**Baritone ukulele with its own display stand**

**Who and why**
- For adult players who order a handmade four-string instrument, play it at home and leave it on show between sessions.
- Buyers choose it for the figured wood of the back, so the back faces the room when it stands.

**Volume and maker**
- 60 a year, to order.
- A small instrument workshop with general woodworking, bending, small-metal machining and finishing, plus outside suppliers for casting, moulding, sheet work, plating and hardware.

**Must fit**
- Plain-ended baritone string sets, up to 0.9 mm thick, tuned D3 G3 B3 E4, for scales of 480 to 520 mm.
- The usual baritone case, inside: 810 mm long, 290 mm wide at the lower body, 210 mm at the upper body, 110 mm deep.

**Playing**
- At least 16 frets; fretted notes within 10 cents of equal temperament.
- Strings at least 9 mm apart at the nut.
- String clearance at most 0.8 mm at fret 1 and 3.2 mm at fret 12.
- Instrument under 1 kg without its stand.

**Tuning**
- One turn of the control takes in at most 2 mm of string.
- Finger and thumb are enough: at most 120 N mm.
- A string at 70 N stays at pitch when the control is let go.

**Loads and surroundings**
- Strings pull up to 70 N each, 280 N in all, day and night for years.
- Living rooms, 15 to 30 °C and 40 to 60% humidity, without open seams or cracks.

**Stand**
- The stand itself takes up at most 180 x 150 mm of shelf.
- Hides at most 25 mm of the back's height.
- Instrument and stand stay up when tilted 8 degrees forward or back.

**Design reasoning**

**What 280 N does to a thin box**

The strings never let go, so I start with them. They pull 280 N along the top, about 10 mm above it at the bridge. That is 2.8 N m trying to roll the bridge forward, on a top that must stay thin enough to sound. At the other end the same pull bends the neck and tries to open the heel. Everything else is light work.

I take a scale of 498 mm, inside the range of the string sets. The neck can meet the body at fret 12 or fret 14. Fourteen frets clear of the body give better reach, but make the neck 27 mm longer. I choose 12: the neck is 249 mm long and I can leave out a stiffening rod. The price is reach to the high frets.

The body is 352 mm long, 261 mm wide below and 186 mm above, and 87 mm deep at the tail, falling to 76 mm at the heel. The soundhole is 71 mm. Eighteen frets let the fretboard end 2.6 mm short of it; a nineteenth would lie over the hole.

**The box**

The top is two spruce halves, 2 mm thick. Cross braces of 5 x 10 mm lie above and below the soundhole. Five fan braces, 6 mm high, spread below. The middle three pass under the bridge and carry its rolling moment; a 58 mm rosewood patch fits between the two on either side of the centre one.

The bridge is rosewood, 100 x 25 mm. Glue shear is 280 / 2500 = 0.11 MPa, and the rolling moment adds about 2800 / (100 x 25² / 6) = 0.27 MPa of peel at the tail edge. Pins would need holes through the top just there. Plain-ended strings can be tied to the bridge instead, so I tie them.

Back and sides are 2 mm rosewood. The back is arched across to a radius of 3660 mm, a rise of 2.3 mm at the widest place, so that it can swell and shrink by moving up and down. Three braces and a line of cross-grain spruce strips hold its centre seam.

The tightest bends in the rim have radii of 42 mm at the waist and 44 mm at the shoulder. In both, the middle of a 2 mm side lies at 43 mm, so it strains about 1/43, or 2.3%. A lining bent in one 4 mm piece would strain about 5%, so I bend each lining as two 2 mm mahogany plies and laminate them in place.

The edge needs a maple binding. The usual way is to rout a channel round the closed box. I glue the bindings on first, so that binding and lining form a rebate which locates top and back all round. Nothing is then cut on a finished box.

**Neck and strings**

The neck is one piece of mahogany, about 17 mm deep by the nut, with the head set back 15 degrees. With the 4 mm rosewood fretboard glued on, its section halfway along is worth about 29,000 mm⁴. A moment of 3.4 N m bends it about 0.4 mm at the nut.

A tenon 18 mm wide and 50 mm high enters the neck block. Glue alone would have to resist the opening heel for years, so I add an M4 bolt 30 mm below the top. The strings pass 7.6 mm above the joint, so the bolt carries 280 x 7.6 / 30 = 71 N. A threaded insert would sit in end grain and could strip; the bolt goes into a steel cross dowel instead.

The nut is 40 mm wide with strings 10.2 mm apart. Nut and saddle are acrylic. The string line starts 5.3 mm above the fretboard's glue face and ends 10 mm above the top. The saddle stands 2.5 mm beyond the scale to make up for the stretch of a fretted string.

**Tuning by 2 mm a turn**

A friction peg with a 5.9 mm post takes in about 21 mm a turn, ten times too much. A worm and wheel gives the reduction, and its friction can also hold the string. With 14 teeth, the thickest string moves π x 6.8 / 14 = 1.5 mm a turn.

Geared tuners can be bought. I make these, 240 a year, because they are the instrument's only mechanism and I want plate, head and buttons drawn together. That is a choice, not a need.

Plate and brackets are milled from one piece of brass. The worm is stainless steel, the wheel and post brass, the button acetal. The string puts 70 x 3.4 = 238 N mm on the post, hence 42 N along the worm. The worm's lead angle is 9.6 degrees, too steep for the thread alone to hold at a friction of 0.1: about 6 N mm tries to turn it back. So the thrust goes into a plain shoulder 6.4 mm across. With 7 N more from a wave washer, its friction is 49 x 0.1 x 2.5 = 12 N mm, and that holds.

**A stand that shows the back**

A cradle with a rear wall would hide part of the back. Mine is 26 mm high, and its hollow has the tail's outline and runs right through, so nothing stands behind the back. Two felted rests stand out of sight on the soundhole side, one on each side of the bridge. The instrument leans 1.5 degrees onto them.

With nothing behind the back, a knock at the head could throw the instrument out backward, off its shelf and into the room. So a 2 mm polyester cord and a screw hook with its plug come in the box. The hook goes into the wall on the soundhole side, at the height of the nut, and the cord's running loop draws closed round the neck just below the nut. There, 590 mm up, the neck moves 590 x tan 10.6° = 110 mm before the instrument tips; the cord is tied to stop it at 40 mm. Should the tail slide off the shelf, the instrument hangs by its head, which is wider than the neck. The catch is to be tested. The model shows neither cord nor hook, since it has no wall to hold them.

**Making sixty**

No mould or die pays at this number. Sides, linings and bindings are sawn strips, bent hot, with sloping edges and notches routed afterwards; this asks for an outline of arcs. Plates, braces and fretboard are routed, so inside corners are round. The neck is carved with a ball cutter and has no undercut from behind. The bridge is routed; nut and saddle are milled. Frets are cut from drawn wire. Round tuner parts are turned. Screws, washers, cross dowel, strings, wall cord and hook are bought.

**Order of assembly**

Sides and tail graft go onto the blocks in a mould, then linings, then bindings. The braced back goes into its rebate, then the braced top. The neck, with its veneers and dowel, is glued in and bolted through the soundhole. Heel cap and fretted fretboard follow, then lacquer, bridge and nut. Bushings are pressed in and the greased tuners screwed on. Saddle and strings come last.

**Check against the brief**

- String sets: met, scale 498 mm within 480 to 520; the bridge holes are 1.5 mm, the post holes 1.8 mm and the nut slots 1 mm, for strings up to 0.9 mm.
- Case: met, about 732 mm long, 261 and 186 mm wide, and 98 mm deep over the strings, in a case of 810, 290 and 210, and 110 mm.
- Frets: met, 18 where 16 are asked. Intonation: to be tested.
- String spacing at the nut: met, 10.2 mm against at least 9.
- Clearance: 0.66 mm at fret 1 and 2.7 mm at fret 12 as cut; about 0.7 and 2.9 mm with the neck bent. The limits are 0.8 and 3.2 mm. Fret 12 isn't shown to pass: the top's rise under the bridge is still to be worked out, and the saddle lowered to suit. Creep is to be tested.
- Mass: met by estimate. The set weighs about 1.0 kg, of which cradle and rests are about 0.15 kg; that leaves 0.85 kg against 1 kg.
- String per turn: met, 1.5 mm against at most 2.
- Button torque: estimated at 50 to 90 N mm against at most 120, to be tested.
- Holding 70 N: holds by the sum above, but only down to a friction of about 0.07, so it is to be tested with the chosen grease. If that is slipperier, the wave washer must be stiffer.
- Steady 280 N: stresses are low in the bridge's glue; bending of the fan braces, the centre one notched to 4.5 mm over the patch, must be worked out before release. Years of creep are to be tested.
- Humidity: to be tested.
- Stand on the shelf: met, 162 x 135 mm within 180 x 150. Back hidden: met, none of it where 25 mm is allowed, seen square from behind.
- Tilt: backward 10.6 degrees, from a centre of mass 64 mm inside the rear edge and 342 mm up, as long as friction keeps the tail from sliding out of the open hollow; at 8 degrees that takes tan 6.5° = 0.11, since the hollow falls 1.5 degrees toward the rests. Forward about 12 degrees, if friction at the tail is at least 0.15. Met by sums, to be tested.

**Weak spots**

- A 0.7 mm fluorocarbon E string works out at about 74 N, over the 70 N limit. I fit a 0.65 mm one, which gives 64 N. Owners may still fit the thicker one: either buyers agree to a gauge limit, or the loads must be reworked for 74 N.
- The wheel has no throat, so it touches the worm over a small area; the contact pressure is yet to be worked out.
- The patch is shorter than the bridge.
- All nut slots are 1 mm wide, so thin strings have side play.
- The cradle's hollow runs out to thin edges at its sides.
- A knock at the head can still throw the instrument out backward, off its shelf and into the room, if the owner leaves the wall cord off. This stays open: the stand needs a catch of its own, or the buyer, not yet asked, must agree to a hook in the wall.

design.py (build123d, millimetres) builds the pieces and their assembly, and ends with product, the parts list, where each made piece names the folder of its shop programs. Its other words: bodies: what moves as one, the first standing still; joins: how the copies of a body hold; joints: a tree, each at 0 in the pose drawn; holds_by: the pair that keeps a setting, or hand, or load; flexible: thin and springy; couples: gears, screws, belts and cables; cables: drawn only; order: each copy with the way it comes from, and how far; show: about six seconds of the product at work; yearly: how many are made in a year; spec: the ratings, loads, sizes and flows of such a product.

FILE: design.py
"""Baritone ukulele with four open worm tuners, standing in its cradle."""
from functools import cache
from math import acos, asin, copysign, cos, degrees, pi, radians, sin, tan

from build123d import *

# The instrument's own frame: X across, Y from the tail to the head, Z from the top's face to the back.

# Body
rim_path = [(4, 155, 20), (4, 106, 102), (62, 42, -61), (15, 44, 74), (4, 75, 45)]  # tail to neck: straight, radius, turn
# The shoulders are flat under the heel
binding_r = 1
tail_depth, back_slope, back_arch, chord_slope = 87, 1.8, 3660, 1
plate_t, side_t, binding_h = 2, 2, 5
ply_t, lining_h = 2, 10  # each lining is two plies, bent singly and laminated in the rim
lining_t = 2 * ply_t
block_w, neck_block_t, tail_block_t, graft_w = 50, 25, 15, 8
soundhole_d, soundhole_y, ring_w, ring_t = 71, 235, 10, 1.5
brace_w, brace_h, brace_end_h, brace_tab, brace_scallop = 5, 10, 3, 10, 35
upper_brace_y, lower_brace_y = 286, 184
fan_length, fan_h, fan_end_h, fan_step, fan_apex_y = 150, 6, 2, 5.5, 450
patch_l, patch_w, patch_t, seam_w, seam_t = 58, 32, 1.5, 20, 1.5
cap_w, cap_nose, cap_point = 26, 9.5, 14
glue = 0.05  # glue line

# Stand: Z runs up from the table, Y from its face toward the rests
stand_foot, stand_top, stand_h, stand_floor, stand_r = 150, 162, 26, 6, 2
stand_depth, lean = 135, 1.5  # the hollow falls toward the rests
rest_x, rest_w, rest_t, rest_h, rest_r = 62, 16, 10, 140, 4  # one on each side of the bridge
pad_w, pad_l, pad_t = 8, 30, 2

# Neck: Y runs from the body joint, Z from the fretboard's glue face
scale_length, fret_count, compensation = 498, 18, 2.5
neck_length = scale_length / 2  # fret 12 lies at the body joint
nut_w, joint_w = 40, 50
nut_t, nut_h, nut_slot, nut_slope, nut_r = 5, 6.2, 1, 10, 2
tenon_w, tenon_l, tenon_h, mortise_r, bolt_z = 18, 10, 50, 4, 30
dowel_d, dowel_l, dowel_y, bolt_l, bolt_hole, bolt_depth = 8, 12, 5, 40, 4.5, 24  # M4 bolt and cross dowel
spreader_d, spreader_t = 20, 1.25  # wide washer, so that the bolt does not crush the block
mortise_depth, dowel_hole = tenon_l - side_t + 0.5, dowel_d + 0.1
head_angle, head_t, veneer_t, ramp_r, ramp_start = 15, 11, 1.5, 90, 30
head_length, head_root_w, head_tip_w, crown_w, crown_h, crown_r = 127, 53, 60, 31, 3, 110
crown_corner = 1.6  # round for the cutter
post_x, post_y = 15, (47.5, 87)
board_t, board_overrun, dot_d, dot_t, dot_frets = 4, 6, 5, 1.5, (5, 7, 10, 12, 15)
fret_w, fret_h, tang_w, tang_h, slot_depth, fret_bevel = 2, 0.9, 0.6, 1.4, 1.7, 30  # fret wire 2.0 x 0.9

# Bridge and strings: Y runs from the saddle, Z up from the top
bridge_l, bridge_w, bridge_h, bridge_nose, bridge_block, wing_h, cove_r = 100, 25, 7, 5, 74, 3.5, 3
trough_y, trough_w, trough_floor, tie_hole, tie_z = -7.5, 7, 2.5, 1.5, 3.8
saddle_l, saddle_t, saddle_floor, saddle_top, saddle_r = 64, 3, 3, 10, 1
nut_pitch, bridge_pitch, string_z, gauges = 10.2, 14, 5.3, (0.9, 0.75, 0.8, 0.65)  # D and G wound, B and E fluorocarbon
string_pull = 70  # newtons, a quarter of the rated pull

# Tuner: Z runs out of the head's back along the post, the worm lies along X
plate_outline = [(0, 24, 4), (9.8, 16.5, 1.6), (9, 13.5, 2), (9, 3.5, 2), (10, 1, 2), (9.6, -5, 2), (6.4, -8, 3), (3.5, -15, 3)]  # x, y, radius
base_t, base_bevel, screw_y, screw_hole, screw_pilot, pilot_depth = 1.5, 0.5, (17.5, -10.2), 2.4, 1.6, 8
bracket_x, bracket_t, bracket_y, bracket_h, bracket_r = 5.7, 2.7, (3.9, 14), 10.5, 4
module, teeth, shift, backlash, pressure_angle = 0.8, 14, 0.3, 0.1, 20
worm_d, worm_root, lead, worm_z, worm_tip_z = 6.4, 3, 2.55, 6, 27
lead_angle = degrees(asin(module / (worm_d - 2 * module)))
wheel_pitch_r = module * teeth / 2 / cos(radians(lead_angle))
wheel_r = wheel_pitch_r + module * (1 + shift)
worm_y = round(wheel_r + worm_d / 2 - 2 * module + 0.1, 1)
wheel_t, hub_d = 3, 8
nylon_t, post_float = 1, 0.25  # washer under the wheel, and the post's end play
hub_z = base_t + nylon_t + post_float
shaft_bore, shaft_sink, play = 3, 3.6, 0.05  # the countersink clears the radius under the worm's shoulder
shoulder_t, worm_relief = 1, 2  # the worm's plain thrust shoulder, and the threading tool's run-out before it
washer_bore, washer_d, thrust_t, washer_gap = 3.2, 6, 0.5, 0.6  # the wave washer is squeezed from 0.8 to this gap
collar_d, collar_pitch, sleeve_d, collar_l, grip_d, grip_l = 7, 0.5, 5, 12, 6, 2.5
rim_d, rim_t, collar_relief_d, collar_relief = 8, 0.8, 6.2, 0.9  # the collar's flange, which seats on the bracket
button_x, button_l, button_w, button_t, button_r = 18.5, 15, 18.5, 6, 2
button_hole = 2.7
button_turns = (0, 90, 55, -55)  # upper left, lower left, upper right, lower right
post_bore, journal_bore, flats, post_end, string_hole, string_sink, string_hole_z = 6, 5, 4.4, -24.5, 1.8, 2.8, -21
post_top, post_flats, post_tap_depth = worm_z + wheel_t / 2, flats - 0.1, 8  # the wheel screw seats on the post's end
bush_hole, bush_l, flange_d, flange_t = 8.5, 7, 11, 1.2

BASE = (Align.CENTER, Align.CENTER, Align.MIN)
AHEAD = (Align.CENTER, Align.MIN, Align.MIN)


# ---------------------------------------------------------------- body
@cache
def rim(inset):
    """The right half of the body's outline from tail to neck, so far inside the outer face."""
    at, heading = Vector(0, inset), Vector(1, 0)
    with BuildLine() as line:
        for straight, radius, turn in rim_path:
            run = Line(at, at + heading * straight)
            arc = JernArc(run @ 1, heading, radius - copysign(inset, turn), turn)
            at, heading = arc @ 1, arc % 1
        Line(at, (0, at.Y))
    return Wire(line.edges())


body_length = (rim(0) @ 1).Y
back_plane = Plane(Pos(0, 0, tail_depth) * Rot(-back_slope, 0, 0))
joint_on_back = body_length / cos(radians(back_slope))
saddle_y = body_length + neck_length - scale_length - compensation
patch_y = saddle_y + bridge_nose - bridge_w / 2
bay_start = side_t + tail_block_t + 0.5  # three back braces divide the room between the blocks evenly
bay = (body_length - side_t - neck_block_t - 0.5 - bay_start + brace_w) / 4
notch_w = brace_w + 2 * glue
back_brace_y = [bay_start + k * bay - brace_w / 2 for k in (1, 2, 3)]

# The bent strips: inset, thickness, and how far each stops short of the centre line at tail and neck
side_run = (0, side_t, graft_w / 2, tenon_w / 2 + glue)
outer_ply, inner_ply = ((side_t + k * ply_t, ply_t, block_w / 2 + 0.5, block_w / 2 + glue) for k in (0, 1))
top_binding_run = (0, side_t, 0, tenon_w / 2 + glue)
back_binding_run = (0, side_t, 0, cap_w / 2 + glue)


def half_plan(inset):
    return Face(Wire([*rim(inset).edges(), Edge.make_line(rim(inset) @ 1, rim(inset) @ 0)]))


def on_rim(inset, distance):
    """A place so far along the rim, with its X along it."""
    share = distance / rim(inset).length
    return Plane(rim(inset) @ share, x_dir=rim(inset) % share, z_dir=(0, 0, 1)).location


def brace_half(y):
    """Half the length of a cross brace, which reaches through the linings to the sides."""
    with BuildSketch() as room:
        add(half_plan(side_t))
        with Locations((0, y)):
            Rectangle(400, brace_w, mode=Mode.INTERSECT)
    return round(min(corner.X for corner in room.vertices() if corner.X > 1) - 0.3, 1)


@cache
def under_back(depth):
    """All that lies more than this depth under the back's arched face."""
    with BuildPart() as room:
        with BuildSketch(Plane(back_plane.location * Pos(0, -20, -depth) * Rot(90, 0, 0))):
            with Locations((0, depth - back_arch)):
                Circle(back_arch - depth)
            Rectangle(300, 240, mode=Mode.INTERSECT)
        extrude(amount=-400)
    return room.part


def back_chord(depth):
    """A plane so deep under the back at the seam and at the widest point: the straight edges of side, binding and lining."""
    return Plane(back_plane.location * Pos(0, 0, -depth) * Rot(0, chord_slope, 0))


def strip(run, low, high):
    """A strip that follows the right half of the rim between two heights."""
    inset, thickness, tail_gap, neck_gap = run
    middle = inset + thickness / 2
    with BuildPart() as bent:
        with BuildSketch(Plane.XY.offset(low)):
            add(half_plan(inset))
            add(half_plan(inset + thickness), mode=Mode.SUBTRACT)
            with Locations(on_rim(middle, tail_gap), on_rim(middle, rim(middle).length - neck_gap) * Rot(0, 0, 180)):
                Rectangle(block_w, 20, align=(Align.MAX, Align.CENTER), mode=Mode.SUBTRACT)
        extrude(amount=high - low)
    return bent.part


def notches(plane, brace_ys, depth):
    """Room for the brace ends, right across the body."""
    with BuildPart() as cutters:
        with Locations(plane), Locations(*((0, y) for y in brace_ys)):
            Box(400, notch_w, 2 * depth)
    return cutters.part


def left(piece):
    return piece.mirror(Plane.YZ)


def make_side():
    with BuildPart() as side:
        add(strip(side_run, binding_h, tail_depth))
        split(bisect_by=back_chord(binding_h), keep=Keep.BOTTOM)
    return side.part


def make_top_lining(ply):
    with BuildPart() as lining:
        add(strip(ply, plate_t, plate_t + lining_h))
        add(notches(Plane.XY, (lower_brace_y, upper_brace_y), plate_t + brace_end_h), mode=Mode.SUBTRACT)
    return lining.part


def make_back_lining(ply):
    with BuildPart() as lining:
        add(strip(ply, 0, tail_depth))
        add(under_back(plate_t), mode=Mode.INTERSECT)
        split(bisect_by=back_chord(plate_t + lining_h))
        add(notches(back_plane, back_brace_y, lining_h) - under_back(plate_t + brace_end_h), mode=Mode.SUBTRACT)
    return lining.part


def outer_edges(edges):
    return [edge for edge in edges if rim(0).distance_to((edge.center().X, edge.center().Y)) < 0.1]


def make_top_binding():
    with BuildPart() as binding:
        add(strip(top_binding_run, 0, binding_h))
        fillet(outer_edges(binding.faces().sort_by(Axis.Z)[0].edges()), binding_r)
    return binding.part


def make_back_binding():
    with BuildPart() as binding:
        add(strip(back_binding_run, 0, tail_depth + 1))
        add(under_back(0), mode=Mode.INTERSECT)
        split(bisect_by=back_chord(binding_h))
        face = binding.faces().filter_by(lambda f: f.normal_at().Z > 0.9)[0]
        fillet(outer_edges(face.edges()), binding_r)
    return binding.part


def make_end_graft():
    with BuildPart() as graft:
        Box(graft_w, side_t, tail_depth - 2 * binding_h - 3 * glue, align=AHEAD)
    return graft.part


def make_top_half():
    with BuildPart() as top:
        with BuildSketch():
            add(half_plan(side_t + glue))
            with Locations((0, soundhole_y)):
                Circle(soundhole_d / 2, mode=Mode.SUBTRACT)
            with Locations((0, body_length)):
                RectangleRounded(tenon_w + 3, 2 * tenon_l + 3, 2.5, mode=Mode.SUBTRACT)
        extrude(amount=plate_t)
    return top.part


def make_back_half():
    with BuildPart() as back:
        extrude(half_plan(side_t + glue), amount=tail_depth + 1, dir=(0, 0, 1))
        add(under_back(0), mode=Mode.INTERSECT)
        add(under_back(plate_t), mode=Mode.SUBTRACT)
        with BuildSketch(back_plane), Locations((0, joint_on_back - cap_point - glue)):  # notch for the heel cap's point
            Polygon((0, 0), *((x, 2 * (cap_point - side_t)) for x in (cap_w, -cap_w)), align=None)
        extrude(amount=5, both=True, mode=Mode.SUBTRACT)
    return back.part


block_end = back_plane.offset(-plate_t - 0.1)  # flat, under the back's arch


def make_neck_block():
    with BuildPart() as block:
        with Locations((0, body_length - side_t - neck_block_t, plate_t)):
            Box(block_w, neck_block_t, tail_depth, align=AHEAD)
        split(bisect_by=block_end, keep=Keep.BOTTOM)
        with BuildSketch(Plane.XZ.offset(side_t - body_length)):
            RectangleRounded(tenon_w + 2 * glue, 2 * (tenon_h + mortise_r), mortise_r)
        extrude(amount=mortise_depth, mode=Mode.SUBTRACT)
        with Locations(Pos(0, body_length, bolt_z) * Rot(90, 0, 0)):
            Hole(bolt_hole / 2, 2 * neck_block_t)
    return block.part


def make_tail_block():
    with BuildPart() as block:
        with BuildSketch(Plane.XY.offset(plate_t)):
            add(half_plan(side_t))
            mirror(about=Plane.YZ)
            Rectangle(block_w, 2 * (side_t + tail_block_t), mode=Mode.INTERSECT)
        extrude(amount=tail_depth)
        split(bisect_by=block_end, keep=Keep.BOTTOM)
    return block.part


def make_brace(y, arched=False):
    """A cross brace with scalloped ends, lying on its side; its glued edge passes through the origin."""
    half = brace_half(y)
    drop = lambda x: arched * x * x / 2 / back_arch
    tab, ridge = half - brace_tab, half - brace_tab - brace_scallop
    with BuildPart() as brace:
        with BuildSketch():
            with BuildLine():
                TangentArc((0, 0), (half, drop(half)), tangent=(1, 0)) if arched else Line((0, 0), (half, 0))
                end = Line((half, brace_end_h + drop(half)), (tab, brace_end_h + drop(tab)))
                Line((half, drop(half)), end @ 0)
                TangentArc(end @ 1, (ridge, brace_h), tangent=end % 1)
                Line((ridge, brace_h), (0, brace_h))
                mirror(about=Plane.YZ)
            make_face()
        extrude(amount=brace_w / 2, both=True)
    return brace.part


fan_start = lower_brace_y - brace_w / 2 - 1


def make_fan_brace(notched=False):
    ends = [(fan_length, fan_end_h), (fan_length - brace_scallop, fan_h), (brace_scallop, fan_h), (0, fan_end_h)]
    with BuildPart() as fan:
        with BuildSketch():
            Polygon((0, 0), (fan_length, 0), *ends, align=None)
            if notched:
                with Locations((fan_start - patch_y, -patch_t)):
                    RectangleRounded(patch_w + 5, 4 * patch_t, 2.5, mode=Mode.SUBTRACT)
        extrude(amount=brace_w / 2, both=True)
    return fan.part


def make_bridge_patch():
    with BuildPart() as patch:
        with BuildSketch():
            RectangleRounded(patch_l, patch_w, 3)
        extrude(amount=patch_t)
    return patch.part


def make_soundhole_ring():
    with BuildPart() as ring:
        Cylinder(soundhole_d / 2 + ring_w, ring_t, align=BASE)
        Hole(soundhole_d / 2)
    return ring.part


def make_seam_strip():
    with BuildPart() as seam:
        Box(seam_w, bay - brace_w - 0.5, seam_t)
    return seam.part


# ---------------------------------------------------------------- stand
upright = Pos(0, 0, stand_floor) * Rot(90 - lean, 0, 0) * Pos(0, 0, -tail_depth)  # the instrument's place in the stand
rest_places = [upright * Pos(side * rest_x, 0, -pad_t - rest_t / 2) * Rot(-90, 0, 0) for side in (-1, 1)]


def rest_section(gap=0):
    return RectangleRounded(rest_w + 2 * gap, rest_t + 2 * gap, rest_r + gap)


def make_stand():
    """The instrument leans on two felted rests, and stays in up to a tilt of 10 degrees either way."""
    with BuildPart() as stand:
        with BuildSketch(Plane.XZ) as end:
            Polygon((-stand_foot / 2, 0), (stand_foot / 2, 0), (stand_top / 2, stand_h), (-stand_top / 2, stand_h), align=None)
            fillet(end.vertices().group_by(Axis.Y)[0], stand_r)
        extrude(amount=-stand_depth)
        with BuildSketch(Plane(upright)):
            add(half_plan(0))
            mirror(about=Plane.YZ)
        extrude(amount=stand_depth, both=True, mode=Mode.SUBTRACT)
        with BuildSketch(*rest_places):
            rest_section(glue)
        extrude(amount=stand_h, mode=Mode.SUBTRACT)
    return stand.part


def make_stand_rest():
    with BuildPart() as rest:
        with BuildSketch():
            rest_section()
        extrude(amount=rest_h)
    return rest.part


def make_rest_pad():
    with BuildPart() as pad:
        with BuildSketch():
            SlotOverall(pad_l, pad_w, rotation=90)
        extrude(amount=pad_t)
    return pad.part


# ---------------------------------------------------------------- neck
head = Plane(Pos(0, neck_length + nut_t, 0) * Rot(head_angle, 0, 0))
cap_seat = Plane(Pos(0, -body_length, 0) * back_plane.location * Pos(0, joint_on_back, -plate_t))


def half_width(y):
    return (joint_w + (nut_w - joint_w) * y / neck_length) / 2


def in_plane(plane, y, z=0):
    """Y and Z of a point on a plane's centre line."""
    return tuple(plane.from_local_coords((0, y, z)))[1:]


# Guide rows of the carving: foot y and z, spine y and z, half width, fullness (0.5 is an ellipse)
heel_rows = [
    (*in_plane(cap_seat, -1), *in_plane(cap_seat, cap_nose), cap_w / 2, 0.9),
    (-1, 38, 10.5, 52, 15.8, 0.3),
    (-14, -12, 11, 30, 30.2, 0.1),
    (-18, -14, 22, 20.2, 25.2, 0.4),
    (35, -1, 50, 19.9, 24.5, 0.5),
    (75, -1, 75, 19.5, half_width(75), 0.5),
]
throat_rows = [
    (230, -1, 230, 17.1, half_width(230), 0.5),
    (241, -1, 241, 16.9, half_width(241), 0.5),
    (252, -1, 252, 17.5, 20.7, 0.7),
    (263, -1, 263, 15.8, 16.5, 0.85),
    (274, -1, 274, 12.5, 24.5, 1),
    (285, -1, 285, 68, 49, 1),
]
neck_rows = (heel_rows, [heel_rows[-1], throat_rows[0]], throat_rows)


def handles(foot_y, foot_z, spine_y, spine_z, half, fullness):
    """The points that steer one section's curve, from edge to edge over the spine."""
    foot, rise = Vector(0, foot_y, foot_z), Vector(0, spine_y - foot_y, spine_z - foot_z)
    return [foot + Vector(half * x, 0, 0) + rise * z for x, z in ((1, 0), (1, 0.64), (fullness, 1.28), (-fullness, 1.28), (-1, 0.64), (-1, 0))]


def neck_section(row):
    points = handles(*row)
    return Face(Wire([Edge.make_bezier(*points), Edge.make_line(points[-1], points[0])]))


def neck_skin(rows):
    return Face.make_bezier_surface([handles(*row) for row in rows])


def carving(rows):
    """A smooth loft from the first row to the last, which the rows between only steer."""
    sole = Face.make_bezier_surface([handles(*row)[::5] for row in rows])
    return Solid(Shell([neck_skin(rows), sole, neck_section(rows[0]), neck_section(rows[-1])]))


def neck_profile(strap=0):
    """The neck from the side: heel face, fretboard face, head face, and the head's back, under or over the strap, which sweeps up to the shaft."""
    with BuildSketch() as profile:
        with BuildLine():
            beyond = head_length + 10
            faces = Polyline((0, tail_depth), (0, 0), in_plane(head, 0), in_plane(head, beyond), in_plane(head, beyond, head_t + strap), in_plane(head, ramp_start, head_t + strap))
            ramp = JernArc(faces @ 1, faces % 1, ramp_r - strap, -40)
            Polyline(ramp @ 1, ((ramp @ 1).X, tail_depth), (0, tail_depth))
        make_face()
    return profile.sketch


def head_outline():
    """The head with its stepped crown, and room for the shaft behind it."""
    with BuildSketch() as outline:
        root, tip = head_root_w / 2, head_tip_w / 2
        Polygon((-root, -300), (root, -300), (root, 0), (tip, head_length), (-tip, head_length), (-root, 0), align=None)
        with Locations((0, head_length - crown_r)):
            Circle(crown_r, mode=Mode.INTERSECT)
        Polygon((-root, -300), (root, -300), (root, 0), (-root, 0), align=None)
        with BuildSketch(mode=Mode.ADD), Locations((0, head_length + crown_h - crown_r)):
            Circle(crown_r)
            Rectangle(crown_w, 2 * crown_r + 2, mode=Mode.INTERSECT)
        fillet(outline.vertices().filter_by(lambda v: abs(v.X) < root - 1).sort_by(Axis.Y)[:2], crown_corner)
    return outline.sketch


post_places = [(side * post_x, y) for side in (-1, 1) for y in reversed(post_y)]
screw_places = [(x, y + dy) for x, y in post_places for dy in screw_y]


def carved(lofts, profile):
    """Neck and backstrap share one carved form and one outline; each is the part of it that its side profile covers."""
    with BuildPart() as form:
        add([carving(rows) for rows in lofts])
        with Locations(head.location * Pos(0, ramp_start - 1, -5)):
            Box(head_tip_w + 4, head_length, head_t + 10, align=AHEAD)
        extrude(Plane.YZ * profile, amount=50, both=True, mode=Mode.INTERSECT)
        extrude(head * head_outline(), amount=200, both=True, mode=Mode.INTERSECT)
        with Locations(head.offset(head_t + veneer_t)):
            with Locations(*post_places):
                Hole(bush_hole / 2, head_t + 2 * veneer_t)
            with Locations(*screw_places):
                Hole(screw_pilot / 2, pilot_depth + veneer_t)
    return form.part


@cache
def make_neck():
    with BuildPart() as neck:
        add(carved(neck_rows, neck_profile()))
        with Locations((0, -tenon_l, 0)):
            Box(tenon_w, tenon_l, tenon_h, align=AHEAD)
        with Locations(Pos(0, -tenon_l, bolt_z) * Rot(90, 0, 0)):
            Hole(bolt_hole / 2, bolt_depth)
        with Locations((0, dowel_y, 0)):
            Hole(dowel_hole / 2, bolt_z + dowel_l / 2)
    return neck.part


def make_head_veneer():
    face = make_neck().faces().filter_by(head).sort_by(lambda f: head.to_local_coords(f.center()).Z)[0]
    with BuildPart() as veneer:
        extrude(head.to_local_coords(face), amount=veneer_t)
    return veneer.part


def make_backstrap():
    """Lies in the sweep behind the head; its tongue is carved flush with the neck, and feathers out on the shaft."""
    with BuildPart() as strap:
        add(head.to_local_coords(carved([throat_rows], neck_profile(veneer_t))))
        extrude(head.to_local_coords(Plane.YZ * neck_profile()), amount=50, both=True, mode=Mode.SUBTRACT)
    return strap.part


def make_heel_cap():
    with BuildPart() as cap:
        with BuildSketch():
            add(cap_seat.to_local_coords(neck_section(heel_rows[0])))
            half = cap_w / 2
            Polygon((-half, -1), (-half, -side_t), (0, -cap_point), (half, -side_t), (half, -1), align=None)
        extrude(amount=plate_t, dir=(0, 0, 1))
    return cap.part


# ---------------------------------------------------------------- string path, modelled face up
def fret_y(n):
    return neck_length - scale_length * (1 - 2 ** (-n / 12))


frets = range(1, fret_count + 1)
dot_hole = dot_d + 2 * glue
board_end = fret_y(fret_count) - board_overrun
dot_places = [(0, (fret_y(n) + fret_y(n - 1)) / 2) for n in dot_frets]
string_order = (-1.5, -0.5, 0.5, 1.5)

def make_fretboard():
    with BuildPart() as board:
        with BuildSketch():
            Polygon((-half_width(board_end), board_end), (half_width(board_end), board_end), (nut_w / 2, neck_length), (-nut_w / 2, neck_length), align=None)
        extrude(amount=board_t)
        with Locations(*((0, fret_y(n), board_t) for n in frets)):
            Box(2 * joint_w, tang_w, 2 * slot_depth, mode=Mode.SUBTRACT)
        with Locations(Plane.XY.offset(board_t)), Locations(*dot_places):
            Hole(dot_hole / 2, dot_t)
    return board.part


def fret_section():  # the barbs of the tang are left off
    with BuildSketch() as section:
        with BuildLine():
            ThreePointArc((-fret_w / 2, 0), (0, fret_h), (fret_w / 2, 0))
            Line((fret_w / 2, 0), (-fret_w / 2, 0))
        make_face()
        Rectangle(tang_w, tang_h, align=(Align.CENTER, Align.MAX))
    return section.sketch

def make_fret(n):
    """The tang fills its slot to both edges of the board, and the crown is bevelled back from them; levelled after fitting."""
    half = half_width(fret_y(n))
    with BuildPart() as fret:
        extrude(Plane.YZ * fret_section(), amount=half, both=True)
        for side in (-1, 1):
            split(bisect_by=Plane(Pos(side * half, 0, 0) * Rot(0, side * (90 - fret_bevel), 0)), keep=Keep.BOTTOM)
    return fret.part


def make_dot():
    with BuildPart() as dot:
        Cylinder(dot_d / 2, dot_t, align=BASE)
    return dot.part


def make_nut():
    with BuildPart() as nut:
        Box(nut_w, nut_t, nut_h, align=AHEAD)
        fillet(nut.edges().filter_by(Axis.X).group_by(Axis.Z)[-1].sort_by(Axis.Y)[-1], nut_r)
        with BuildSketch(Plane(Pos(0, 0, string_z) * Rot(90 - nut_slope, 0, 0))):
            with Locations(*((k * nut_pitch, 2) for k in string_order)):
                SlotOverall(4, nut_slot, rotation=90)
        extrude(amount=2 * nut_t, both=True, mode=Mode.SUBTRACT)
    return nut.part


def make_bridge():
    with BuildPart() as bridge:
        with Locations((0, bridge_nose - bridge_w, 0)):
            Box(bridge_l, bridge_w, bridge_h, align=AHEAD)
        fillet(bridge.edges().filter_by(Axis.Z), 2)
        with BuildSketch(Plane.XZ), Locations(*((side * (bridge_block / 2 + 10), wing_h + 10) for side in (-1, 1))):
            RectangleRounded(20, 20, cove_r)
        extrude(amount=bridge_w, both=True, mode=Mode.SUBTRACT)
        with Locations((0, trough_y, trough_floor)):
            Box(bridge_l, trough_w, bridge_h, align=BASE, mode=Mode.SUBTRACT)
        with BuildSketch(Plane.XY.offset(saddle_floor)):
            SlotOverall(saddle_l, saddle_t)
        extrude(amount=bridge_h, mode=Mode.SUBTRACT)
        with BuildSketch(Plane.XZ.offset(-trough_y)), Locations(*((k * bridge_pitch, tie_z) for k in string_order)):
            Circle(tie_hole / 2)
        extrude(amount=bridge_w, mode=Mode.SUBTRACT)
    return bridge.part


def make_saddle():
    """Sanded to a snug fit in its slot; its height sets the action."""
    with BuildPart() as saddle:
        with BuildSketch():
            SlotOverall(saddle_l - 0.4, saddle_t - play)
        extrude(amount=saddle_top - saddle_floor)
        fillet(saddle.edges().group_by(Axis.Z)[-1], saddle_r)
    return saddle.part


# ---------------------------------------------------------------- tuner
def plate_sketch():
    corners = plate_outline + [(-x, y, r) for x, y, r in plate_outline[:0:-1]]
    with BuildSketch() as outline:
        Polygon(*(corner[:2] for corner in reversed(corners)), align=None)
        for x, y, radius in corners:
            fillet(outline.vertices().sort_by_distance((x, y, 0))[0], radius)
    return outline.sketch


def make_tuner_plate():
    """Plate and both brackets; the worm goes in through the tapped one, M7 x 0.5."""
    with BuildPart() as plate:
        extrude(plate_sketch(), amount=base_t, dir=(0, 0, 1))
        chamfer(plate.edges().group_by(Axis.Z)[-1], base_bevel)
        with Locations(*((side * (bracket_x + bracket_t / 2), bracket_y[0], 0) for side in (-1, 1))):
            Box(bracket_t, bracket_y[1] - bracket_y[0], bracket_h, align=AHEAD)
        fillet(plate.edges().filter_by(Axis.X).group_by(Axis.Z)[-1], bracket_r)
        Hole(journal_bore / 2)
        with Locations(*((0, y) for y in screw_y)):
            Hole(screw_hole / 2)
        with Locations(Pos(-bracket_x, worm_y, worm_z) * Rot(0, 90, 0)):
            CounterSinkHole(shaft_bore / 2, shaft_sink / 2, bracket_t + 1, 90)
        with Locations(Pos(bracket_x, worm_y, worm_z) * Rot(0, 90, 0)):
            Hole(collar_d / 2, bracket_t + 1)
    return plate.part


shaft_d = shaft_bore - play
worm_ends = (-bracket_x, bracket_x - washer_gap - thrust_t)  # the string pulls the worm's shoulder against the plain bracket
thread_start = worm_ends[0] + shoulder_t + worm_relief
worm_heel_z = -bracket_x - bracket_t - 0.5
seat_d, seat_z = button_hole + play, button_x - 0.4  # thinner than the shaft, so that washers and collar pass over the knurl
shaft_profile = [(shaft_d - 0.6, worm_heel_z), (shaft_d, worm_heel_z + 0.3), (shaft_d, seat_z), (seat_d, seat_z), (seat_d, worm_tip_z - 0.3), (seat_d - 0.6, worm_tip_z)]
groove_top = lead / 2 + 2 * module * tan(radians(pressure_angle))
groove_floor = groove_top - (worm_d - worm_root) * tan(radians(pressure_angle))


def make_worm():
    """Single start, right hand, from cold-drawn bar; the button's seat is knurled. Thread, shoulder and journals run in PTFE grease."""
    flare = 0.2 * tan(radians(pressure_angle))
    with BuildSketch(Plane.XZ) as groove:
        inner, outer = worm_root / 2, worm_d / 2 + 0.2
        Polygon((inner, -groove_floor / 2), (outer, -groove_top / 2 - flare), (outer, groove_top / 2 + flare), (inner, groove_floor / 2), align=None)
    turn = Solid.sweep(groove.sketch.face(), Wire([Edge.make_helix(lead, lead, worm_d / 2)]), is_frenet=True)
    with BuildPart() as worm:
        with Locations((0, 0, thread_start)):
            Cylinder(worm_d / 2, worm_ends[1] - thread_start, align=BASE, rotation=(0, 0, 45))
        for k in range(-2, 3):
            add(Pos(0, 0, k * lead) * turn, mode=Mode.SUBTRACT)
        with Locations((0, 0, worm_ends[0])):
            Cylinder(worm_d / 2, shoulder_t, align=BASE)
        add(turned((0, worm_heel_z), *shaft_profile, (0, worm_tip_z)))
    return worm.part


def turned(*profile):
    """A round piece from its outline of (diameter, z) points."""
    with BuildPart() as piece:
        with BuildSketch(Plane.XZ):
            Polygon(*((d / 2, z) for d, z in profile), align=None)
        revolve(axis=Axis.Z)
    return piece.part


collar_thread, rim_end = bracket_t - collar_relief, bracket_t + rim_t
collar_profile = [
    (collar_d - 0.6, 0), (collar_d, 0.3), (collar_d, collar_thread), (collar_relief_d, collar_thread), (collar_relief_d, bracket_t), (rim_d, bracket_t),
    (rim_d, rim_end), (sleeve_d, rim_end), (sleeve_d, collar_l - grip_l), (grip_d, collar_l - grip_l), (grip_d, collar_l)]
bush_profile = [(bush_hole - 1, -bush_l), (bush_hole + play, 0.5 - bush_l), (bush_hole + play, 0), (flange_d, 0), (flange_d, flange_t - 0.5), (flange_d - 1, flange_t)]
post_d, journal_d = post_bore - 2 * play, journal_bore - play
post_profile = [(post_d - 1.6, post_end), (post_d, post_end + 0.8), (post_d, 0), (journal_d, 0), (journal_d, post_top - 0.3), (journal_d - 0.6, post_top)]


def make_collar():
    """Screws into the bracket, M7 x 0.5, tight against its flange, which sets the wave washer's squeeze."""
    return turned((shaft_bore, 0), *collar_profile, (shaft_bore, collar_l))


def make_bushing():
    """Knurled, and pressed into the head's face."""
    return turned((post_bore, -bush_l), *bush_profile, (post_bore, flange_t))


def make_post():
    with BuildPart() as post:
        add(turned((0, post_end), *post_profile, (0, post_top)))
        with Locations(*((0, side * (post_flats / 2 + 1), hub_z) for side in (-1, 1))):
            Box(post_d, 2, post_top, align=BASE, mode=Mode.SUBTRACT)
        with Locations((0, 0, post_top)):
            Hole(1.5, post_tap_depth)  # M3
        with Locations(*(Pos(side * post_d / 2, 0, string_hole_z) * Rot(0, side * 90, 0) for side in (-1, 1))):
            CounterSinkHole(string_hole / 2, string_sink / 2, post_d, 90)
    return post.part


def wheel_section():
    """Involute teeth, one of them on the X axis."""
    angle = radians(pressure_angle)
    involute = lambda r: tan(a := acos(min(1, wheel_pitch_r * cos(angle) / r))) - a
    at_pitch = (module * (pi / 2 + 2 * shift * tan(angle)) - backlash) / (module * teeth)
    root = wheel_r - 2.25 * module
    radii = [wheel_pitch_r * cos(angle), wheel_pitch_r, (wheel_pitch_r + wheel_r) / 2, wheel_r]
    point = lambda r, side, k: Vector(r, 0).rotate(Axis.Z, 360 * k / teeth + side * degrees(at_pitch + involute(wheel_pitch_r) - involute(r)))
    with BuildSketch() as section:
        with BuildLine():
            for k in range(teeth):
                for side in (-1, 1):
                    Line(point(root, side, k), point(radii[0], side, k))
                    Spline(*(point(r, side, k) for r in radii))
                RadiusArc(point(wheel_r, -1, k), point(wheel_r, 1, k), -wheel_r)
                RadiusArc(point(root, 1, k), point(root, -1, k + 1), -root)
        make_face()
    return section.face()


def wheel_bore():
    with BuildSketch() as bore:
        Circle(journal_bore / 2)
        Rectangle(hub_d, flats, mode=Mode.INTERSECT)
    return bore.sketch


def make_wheel():  # helical teeth without a throat
    twist = degrees(wheel_t * tan(radians(lead_angle)) / wheel_pitch_r)
    with BuildPart() as wheel:
        loft([Pos(0, 0, worm_z + side * wheel_t / 2) * Rot(0, 0, side * twist / 2) * wheel_section() for side in (-1, 1)], ruled=True)
        with Locations((0, 0, hub_z)):
            Cylinder(hub_d / 2, worm_z - hub_z, align=BASE)
        extrude(wheel_bore(), amount=bracket_h, mode=Mode.SUBTRACT)
    return wheel.part


button_bore = worm_tip_z - button_x + 0.5


def make_button():
    with BuildPart() as button:
        with BuildSketch(), Locations((button_l / 2, 0)):
            SlotOverall(button_w, button_l, rotation=90)
        extrude(amount=button_t / 2, both=True)
        fillet(button.edges().filter_by(Plane.XY), button_r)
        with Locations(Rot(0, 90, 0)):
            Hole(button_hole / 2, button_bore)
    return button.part


# ---------------------------------------------------------------- bought parts
def make_pan_screw(d, length, head_d, head_h, point=0.3):
    with BuildPart() as screw:
        add(turned((0, -length), (d - min(d - 0.4, 2 * point), -length), (d, point - length), (d, 0), (head_d, 0), (head_d, head_h), (0, head_h)))
        fillet(screw.edges().group_by(Axis.Z)[-1], 0.55 * head_h)
        with Locations((0, 0, head_h)):
            for turn in (0, 90):
                Box(0.5 * head_d, 0.12 * head_d, head_h, rotation=(0, 0, turn), mode=Mode.SUBTRACT)
    return screw.part


def make_neck_bolt():
    with BuildPart() as bolt:
        add(turned((0, -bolt_l), (4, -bolt_l), (4, 0), (7, 0), (7, 4), (0, 4)))
        with BuildSketch(Plane.XY.offset(4)):
            RegularPolygon(1.5, 6, major_radius=False)
        extrude(amount=-2.2, mode=Mode.SUBTRACT)
    return bolt.part


def make_cross_dowel():
    with BuildPart() as dowel:
        Cylinder(dowel_d / 2, dowel_l)
        with Locations(Rot(90, 0, 0)):
            Hole(2)  # M4
    return dowel.part


def make_ring(bore, outside, height):
    return turned((bore, 0), (outside, 0), (outside, height), (bore, height))


# ---------------------------------------------------------------- places
face_up = Rot(0, 180, 0)
in_top = upright * Pos(0, 0, plate_t)
in_back = upright * back_plane.location * Pos(0, 0, -plate_t)
at_neck = upright * Pos(0, body_length, 0)
at_head = at_neck * head.location
at_board = at_neck * face_up
at_bridge = upright * Pos(0, saddle_y, 0) * face_up
at_bolt = at_neck * Pos(0, -side_t - neck_block_t, bolt_z) * Rot(90, 0, 0)
seats = [at_head * Pos(x, y, head_t + veneer_t) for x, y in post_places]
worm_axes = [seat * Pos(0, worm_y, worm_z) * Rot(0, 180 * (x < 0), 0) for seat, (x, _) in zip(seats, post_places)]
spindles = [axis * Rot(turn, 0, 0) for axis, turn in zip(worm_axes, button_turns)]
along_x = Rot(0, 90, 0) * Rot(0, 0, 90)
posts = [seat * Rot(0, 0, copysign(1, x) * turn / teeth) for seat, (x, _), turn in zip(seats, post_places, button_turns)]


def at_fan(k):
    return in_top * Pos((fan_apex_y - fan_start) * tan(radians(k * fan_step)), fan_start, 0) * Rot(0, 0, k * fan_step - 90) * Rot(90, 0, 0)


def at_back_brace(y):
    return in_back * Pos(0, y, 0) * Rot(-90, 0, 0)


def at_fret(n):
    return at_board * Pos(0, fret_y(n), board_t)


if __name__ == "__main__":
    side, back_half, back_binding, rest, pad = make_side(), make_back_half(), make_back_binding(), make_stand_rest(), make_rest_pad()
    top_lining, back_lining, inner_top_lining, inner_back_lining = (make(ply) for ply in (outer_ply, inner_ply) for make in (make_top_lining, make_back_lining))
    top_half, top_binding, fan, seam, dot = make_top_half(), make_top_binding(), make_fan_brace(), make_seam_strip(), make_dot()
    plate, worm, collar, button, wheel, post, bushing = make_tuner_plate(), make_worm(), make_collar(), make_button(), make_wheel(), make_post(), make_bushing()
    left_plate, post_washer, thrust_washer = left(plate), make_ring(5.3, 10, nylon_t), make_ring(washer_bore, washer_d, thrust_t)
    wave_washer = make_ring(washer_bore, washer_d, washer_gap)
    wheel_screw, plate_screw = make_pan_screw(3, 6, 5.6, 2.4), make_pan_screw(2.2, 9.5, 4.2, 1.8, point=1.8)
    assembly = Compound(children=[
        upright * make_neck_block(),  # Neck block
        upright * make_tail_block(),  # Tail block
        upright * side,  # Side right
        upright * left(side),  # Side left
        upright * Pos(0, 0, binding_h) * make_end_graft(),  # End graft
        upright * top_lining,  # Top lining right
        upright * left(top_lining),  # Top lining left
        upright * back_lining,  # Back lining right
        upright * left(back_lining),  # Back lining left
        upright * inner_top_lining,  # Inner top lining right
        upright * left(inner_top_lining),  # Inner top lining left
        upright * inner_back_lining,  # Inner back lining right
        upright * left(inner_back_lining),  # Inner back lining left
        upright * back_half,  # Back right
        upright * left(back_half),  # Back left
        at_back_brace(back_brace_y[0]) * make_brace(back_brace_y[0], arched=True),  # Lower back brace
        at_back_brace(back_brace_y[1]) * make_brace(back_brace_y[1], arched=True),  # Middle back brace
        at_back_brace(back_brace_y[2]) * make_brace(back_brace_y[2], arched=True),  # Upper back brace
        *[in_back * Pos(0, bay_start + (k + 0.5) * bay - brace_w / 2, -seam_t / 2 - 0.02) * seam for k in range(4)],  # Seam strip
        *[place * top_half for place in (upright, in_top * face_up)],  # Top half
        in_top * Pos(0, soundhole_y, 0) * make_soundhole_ring(),  # Soundhole ring
        in_top * Pos(0, patch_y, 0) * make_bridge_patch(),  # Bridge patch
        at_fan(0) * make_fan_brace(notched=True),  # Centre fan brace
        *[at_fan(k) * fan for k in (-2, -1, 1, 2)],  # Fan brace
        in_top * Pos(0, upper_brace_y, 0) * Rot(90, 0, 0) * make_brace(upper_brace_y),  # Upper top brace
        in_top * Pos(0, lower_brace_y, 0) * Rot(90, 0, 0) * make_brace(lower_brace_y),  # Lower top brace
        upright * top_binding,  # Top binding right
        upright * left(top_binding),  # Top binding left
        upright * back_binding,  # Back binding right
        upright * left(back_binding),  # Back binding left
        at_neck * make_neck(),  # Neck
        at_head * make_head_veneer(),  # Head veneer
        at_head * make_backstrap(),  # Backstrap
        at_neck * cap_seat.location * make_heel_cap(),  # Heel cap
        at_neck * Pos(0, dowel_y, bolt_z) * make_cross_dowel(),  # Cross dowel
        at_bolt * make_ring(4.3, spreader_d, spreader_t),  # Neck washer
        at_bolt * Pos(0, 0, spreader_t) * make_neck_bolt(),  # Neck bolt
        at_board * make_fretboard(),  # Fretboard
        *[at_board * Pos(x, y, board_t - dot_t) * dot for x, y in dot_places],  # Dot
        at_fret(1) * make_fret(1),  # Fret 1
        at_fret(2) * make_fret(2),  # Fret 2
        at_fret(3) * make_fret(3),  # Fret 3
        at_fret(4) * make_fret(4),  # Fret 4
        at_fret(5) * make_fret(5),  # Fret 5
        at_fret(6) * make_fret(6),  # Fret 6
        at_fret(7) * make_fret(7),  # Fret 7
        at_fret(8) * make_fret(8),  # Fret 8
        at_fret(9) * make_fret(9),  # Fret 9
        at_fret(10) * make_fret(10),  # Fret 10
        at_fret(11) * make_fret(11),  # Fret 11
        at_fret(12) * make_fret(12),  # Fret 12
        at_fret(13) * make_fret(13),  # Fret 13
        at_fret(14) * make_fret(14),  # Fret 14
        at_fret(15) * make_fret(15),  # Fret 15
        at_fret(16) * make_fret(16),  # Fret 16
        at_fret(17) * make_fret(17),  # Fret 17
        at_fret(18) * make_fret(18),  # Fret 18
        at_board * Pos(0, neck_length, 0) * make_nut(),  # String nut
        at_bridge * make_bridge(),  # Bridge
        at_bridge * Pos(0, 0, saddle_floor) * make_saddle(),  # Saddle
        *[seat * left_plate for seat in seats[:2]],  # Tuner plate left
        *[seat * plate for seat in seats[2:]],  # Tuner plate right
        *[spindle * along_x * worm for spindle in spindles],  # Worm
        *[spindle * Pos(button_x, 0, 0) * button for spindle in spindles],  # Button
        *[axis * Pos(bracket_x, 0, 0) * along_x * collar for axis in worm_axes],  # Collar
        *[axis * Pos(worm_ends[1], 0, 0) * along_x * thrust_washer for axis in worm_axes],  # Thrust washer
        *[axis * Pos(bracket_x - washer_gap, 0, 0) * along_x * wave_washer for axis in worm_axes],  # Wave washer
        *[place * post for place in posts],  # Post
        *[place * wheel for place in posts],  # Worm wheel
        *[place * Pos(0, 0, worm_z + wheel_t / 2) * wheel_screw for place in posts],  # Wheel screw
        *[seat * Pos(0, 0, base_t) * post_washer for seat in seats],  # Post washer
        *[seat * Pos(0, y, base_t) * plate_screw for seat in seats for y in screw_y],  # Plate screw
        *[at_head * Pos(x, y, -veneer_t) * face_up * bushing for x, y in post_places],  # Bushing
        Location() * make_stand(),  # Stand
        *[place * rest for place in rest_places],  # Stand rest
        *[upright * Pos(side * rest_x, rest_h - pad_l / 2 - 1, -pad_t) * pad for side in (-1, 1)],  # Rest pad
    ])


def glued(piece, *others):
    return [[piece, other, "glue"] for other in others]


def copies(name, count):
    return [f"{name}-{k + 1}" for k in range(count)]


def put(names, place, way, travel):
    """A step of assembly, from a direction in the given place's own axes."""
    return {"put": names, "from": toward(place, *way), "travel": travel}


def spot(place, *point):
    return list((place * Pos(*point)).position)


def toward(place, *way):
    return list((place * Pos(*way)).position - place.position)


def string(k):
    """Tied round the bridge, over saddle and nut, twice round its post and through it."""
    tuner = (3, 2, 0, 1)[k]
    hand, radius = copysign(1, post_places[tuner][0]), gauges[k] / 2
    x, tail, tie = string_order[k] * bridge_pitch, bridge_nose - bridge_w - radius, trough_y - trough_w / 2
    knot = [(tie + 1.5, tie_z + 1), (tie + radius, bridge_h + radius), (tail, bridge_h + radius), (tail, tie_z), (tie + radius, tie_z)]
    corners = [spot(at_bridge, x, y, z) for y, z in knot + [(-0.5, saddle_top + radius), (0.5, saddle_top + radius)]]
    corners += [spot(at_board, string_order[k] * nut_pitch, neck_length + y, string_z + radius - y * tan(radians(nut_slope))) for y in (0, nut_t)]
    wraps = [seats[tuner] * Rot(0, 0, 90 + hand * 90 * (1 - q)) * Pos(post_d / 2 + radius, 0, string_hole_z + (11 - q) / 4) for q in range(8)]
    corners.append(spot(wraps[0], 0, 0, 0))
    through = []
    for a, b in zip(map(Vector, corners), map(Vector, corners[1:])):
        way = (b - a).normalized()
        through += [["frame", list(point), list(way)] for point in (a + way * 0.3, b - way * 0.3)]
    through += [["frame", spot(wrap, 0, 0, 0), toward(wrap, 0, -hand, 0)] for wrap in wraps[1:]]
    through += [[f"post {tuner + 1}", spot(posts[tuner], hand * x, 0, string_hole_z), toward(posts[tuner], hand, 0, 0)] for x in (-post_d / 2, post_d)]
    return {"d": gauges[k], "finish": "nickel" if k < 2 else "#efe9da plastic", "through": through}


def made(material, finish, *names, **more):
    return {name: {"folder": name.lower().replace(" ", "_"), "material": material, "finish": finish, **more} for name in names}


def collar_fit(male, start, end):
    return {"male": male, "d": collar_d, "pitch": collar_pitch, "from": list(start), "to": list(end)}


hands, tuners = ("left", "right"), (1, 2, 3, 4)
sides, backs, top_bindings, back_bindings, top_linings, back_linings, inner_top_linings, inner_back_linings = (
    [f"{name} {hand}-1" for hand in hands] for name in ("Side", "Back", "Top binding", "Back binding", "Top lining", "Back lining", "Inner top lining", "Inner back lining"))
tops, blocks, rests, pads = copies("Top half", 2)[::-1], ["Neck block-1", "Tail block-1"], copies("Stand rest", 2), copies("Rest pad", 2)
back_braces = [f"{place} back brace-1" for place in ("Lower", "Middle", "Upper")]
top_braces, fans = ["Lower top brace-1", "Upper top brace-1"], copies("Fan brace", 4)
plates = copies("Tuner plate left", 2) + copies("Tuner plate right", 2)
fret_copies = [f"Fret {n}-1" for n in frets]
FRONT, BACK, UP, DOWN = (0, 0, -1), (0, 0, 1), (0, 1, 0), (0, -1, 0)

product = {
    "name": "Baritone ukulele",
    "yearly": 60,

    "pieces": {
        **made("rosewood", "rosewood", "Side left", "Side right", "Back left", "Back right", "Bridge patch", "Head veneer", "Heel cap", "Fretboard", "Bridge"),
        **made("rosewood", "black paint", "Backstrap"),
        **made("mahogany", "mahogany", "Neck", "Neck block", "Stand", "Stand rest", *(name[:-2] for name in top_linings + back_linings + inner_top_linings + inner_back_linings)),
        **made("felt", "brown felt", "Rest pad"),
        **made("spruce", "spruce", "Top half", "Tail block", "Soundhole ring", "Seam strip", "Fan brace", "Centre fan brace", *(name[:-2] for name in top_braces + back_braces)),
        **made("maple", "maple", "Top binding left", "Top binding right", "Back binding left", "Back binding right", "End graft"),
        **made("nickel silver", "nickel", *(name[:-2] for name in fret_copies)),
        **made("acrylic", "#f1ead8 plastic", "String nut", "Saddle", "Dot"),
        **made("acetal (POM)", "#eadcc6 plastic", "Button"),
        **made("brass C360", "nickel", "Post", "Bushing"),
        **made("brass C360", "nickel", "Collar", threads=[collar_fit(True, (0, 0, 0), (0, 0, collar_thread))]),
        **made("brass C360", "nickel", "Tuner plate left", threads=[collar_fit(False, (-bracket_x, worm_y, worm_z), (-bracket_x - bracket_t, worm_y, worm_z))]),
        **made("brass C360", "nickel", "Tuner plate right", threads=[collar_fit(False, (bracket_x, worm_y, worm_z), (bracket_x + bracket_t, worm_y, worm_z))]),
        **made("brass C360", "brass", "Worm wheel"),
        **made("stainless steel 303", "stainless steel", "Worm"),
        "Cross dowel": {"bought": "cross dowel M4, 8 x 12", "material": "steel", "finish": "zinc steel", "grams": 4,
                        "threads": [{"male": False, "d": 4, "pitch": 0.7, "from": [0, -dowel_d / 2, 0], "to": [0, dowel_d / 2, 0]}]},
        "Neck bolt": {"bought": f"ISO4762 M4x{bolt_l}"},
        "Neck washer": {"bought": f"repair washer 4.3 x {spreader_d} x {spreader_t}", "material": "steel", "finish": "zinc steel", "grams": 3},
        "Thrust washer": {"bought": "small plain washer DIN 433, 3.2 x 6 x 0.5", "material": "steel", "finish": "zinc steel", "grams": 0.08},
        "Wave washer": {"bought": "wave spring washer, one bow, 3.2 x 6 x 0.15, free height 0.8, 7 N at 0.6", "material": "spring steel", "finish": "blackened steel", "grams": 0.03, "flexible": True},
        "Post washer": {"bought": "NYLON M5"},
        "Wheel screw": {"bought": "ISO7045 M3x6", "finish": "blackened steel"},
        "Plate screw": {"bought": "TAPPING 2.2x9.5", "finish": "nickel"},
    },
    "bodies": {
        "frame": ["Neck block-1"],
        **{f"worm {n}": [f"Worm-{n}", f"Button-{n}", f"Thrust washer-{n}"] for n in tuners},
        **{f"post {n}": [f"Post-{n}", f"Worm wheel-{n}", f"Wheel screw-{n}"] for n in tuners},
    },
    "joins": [
        *(join for k in (0, 1) for join in (
            *glued(sides[k], *blocks, "End graft-1", top_linings[k], back_linings[k], top_bindings[k], back_bindings[k]),
            *glued(backs[k], *blocks, back_linings[k], inner_back_linings[k], *back_braces, *copies("Seam strip", 4), back_bindings[k]),
            *glued(tops[k], *blocks, top_linings[k], inner_top_linings[k], *top_braces, *fans[2 * k:2 * k + 2], "Centre fan brace-1", "Bridge patch-1", "Soundhole ring-1", top_bindings[k], "Bridge-1", "Fretboard-1"),
            *glued(top_linings[k], top_bindings[k]), *glued(inner_top_linings[k], top_linings[k], *top_braces),
            *glued(back_linings[k], back_bindings[k]), *glued(inner_back_linings[k], back_linings[k], *back_braces),
            *glued(rests[k], "Stand-1", pads[k]))),
        *glued(*backs), *glued(*tops), *glued("End graft-1", "Tail block-1"),
        *glued("Neck-1", "Neck block-1", "Head veneer-1", "Backstrap-1", "Heel cap-1", "Fretboard-1", "String nut-1"),
        *glued("Fretboard-1", *copies("Dot", len(dot_frets))),
        *glued("Fretboard-1", *fret_copies),  # tapped into their slots with glue, which also fills the ends under the tangs
        *([f"Bushing-{n}", "Neck-1", "press"] for n in tuners),
        *([f"Button-{n}", f"Worm-{n}", "press"] for n in tuners),
        ["Saddle-1", "Bridge-1", "rests"],  # the strings press it into its slot
        ["End graft-1", "Stand-1", "rests"],  # graft, sides and bindings lie in the cradle together
    ],
    "joints": [
        *({"name": f"tune {n}", "type": "hinge", "on": "frame", "moves": f"worm {n}", "at": spot(axis, 0, 0, 0), "axis": toward(at_head, 1, 0, 0),
           "holds_by": [f"Wave washer-{n}", f"Thrust washer-{n}"]} for n, axis in zip(tuners, worm_axes)),
        *({"name": f"wind {n}", "type": "hinge", "on": "frame", "moves": f"post {n}", "at": spot(seat, 0, 0, 0), "axis": toward(seat, 0, 0, 1)} for n, seat in zip(tuners, seats)),
    ],
    "couples": [{"follows": f"wind {n}", "drive": f"tune {n}", "ratio": 1 / teeth, "between": [f"Worm wheel-{n}", f"Worm-{n}"]} for n in tuners],
    "cables": [string(k) for k in range(4)],
    "order": [
        {"put": ["Stand-1"]}, put(rests, upright, UP, 30), put(pads, upright, BACK, 10),
        {"group": "ukulele", "steps": [
            {"put": blocks},  # held apart in the body mould
            put(["End graft-1"], upright, DOWN, 20),
            put(sides, upright, FRONT, 100),
            put(top_linings, upright, FRONT, 30), put(inner_top_linings, upright, FRONT, 30),
            put(back_linings, upright, BACK, 30), put(inner_back_linings, upright, BACK, 30),
            # The bindings are glued on in the mould, and form with the linings a rebate that locates top and back all round;
            # it takes the place of a channel routed in the closed box
            *(put([name], upright, way, 30) for names, way in ((top_bindings, FRONT), (back_bindings, BACK)) for name in names),
            {"group": "back", "steps": [{"put": backs[:1]}, put(backs[1:], upright, (1, 0, 0), 30), put(back_braces, in_back, FRONT, 30), put(copies("Seam strip", 4), in_back, FRONT, 30)]},
            put(["@back"], upright, BACK, 40),
            {"group": "top", "steps": [
                {"put": tops[:1]}, put(tops[1:], upright, (1, 0, 0), 30), put(["Soundhole ring-1", "Bridge patch-1"], upright, BACK, 20),
                put(top_braces, upright, BACK, 20), put([*fans, "Centre fan brace-1"], upright, BACK, 20)]},
            put(["@top"], upright, FRONT, 40),
            {"group": "neck", "steps": [{"put": ["Neck-1"]}, put(["Head veneer-1"], at_head, FRONT, 20), put(["Backstrap-1"], at_head, BACK, 30), put(["Cross dowel-1"], upright, FRONT, 45)]},
            put(["@neck"], upright, UP, 30),
            *({"put": [name], "path": [toward(upright, 0, soundhole_y - (body_length - side_t - neck_block_t + bolt_l / 2), 0), toward(upright, 0, 0, -60)]} for name in ("Neck washer-1", "Neck bolt-1")),
            put(["Heel cap-1"], in_back, BACK, 20),
            {"group": "fretboard", "steps": [{"put": ["Fretboard-1"]}, put(copies("Dot", len(dot_frets)), upright, FRONT, 10), put(fret_copies, upright, FRONT, 10)]},
            put(["@fretboard"], upright, FRONT, 20),
            put(["Bridge-1", "String nut-1"], upright, FRONT, 20),
            put(copies("Bushing", 4), at_head, FRONT, 20),
            *(step for n, plate_copy, axis in zip(tuners, plates, worm_axes) for step in (
                {"group": f"tuner {n}", "steps": [  # worm, washers, wheel and post go in greased
                    {"put": [plate_copy]},
                    *(put([f"{name}-{n}"], axis, (1, 0, 0), 40) for name in ("Worm", "Thrust washer", "Wave washer", "Collar", "Button")),
                    put([f"Post washer-{n}"], at_head, DOWN, 30), put([f"Worm wheel-{n}"], at_head, DOWN, 30),
                    put([f"Post-{n}"], at_head, FRONT, 20), put([f"Wheel screw-{n}"], at_head, BACK, 15)]},
                put([f"@tuner {n}"], at_head, BACK, 40))),
            put(copies("Plate screw", 8), at_head, BACK, 25),
            put(["Saddle-1"], upright, FRONT, 20),
        ]},
        put(["@ukulele"], upright, UP, rest_h + 10),
    ],
    "show": [{"move": {f"tune {n}": 360}, "seconds": 1.5} for n in tuners],
    "spec": {
        "size": [261, 135, 736],
        "grams": 1000,  # with the stand
        "lubricant": "PTFE grease on each tuner's mesh, thrust shoulder, washers and journals",
        "work": [{"drive": f"tune {n}", "by": "finger", "out": f"wind {n}", "travel": 360 / teeth, "newtons": round(string_pull * (post_d + max(gauges)) / 2)} for n in tuners],
        "loads": [
            {"on": "Bridge-1", "newtons": 4 * string_pull, "way": toward(upright, *UP), "at": spot(at_bridge, 0, 0, saddle_top)},
            *({"on": f"Post-{n}", "newtons": string_pull, "way": toward(at_head, *DOWN), "at": spot(seat, 0, 0, string_hole_z)} for n, seat in zip(tuners, seats)),
        ],
    },
}
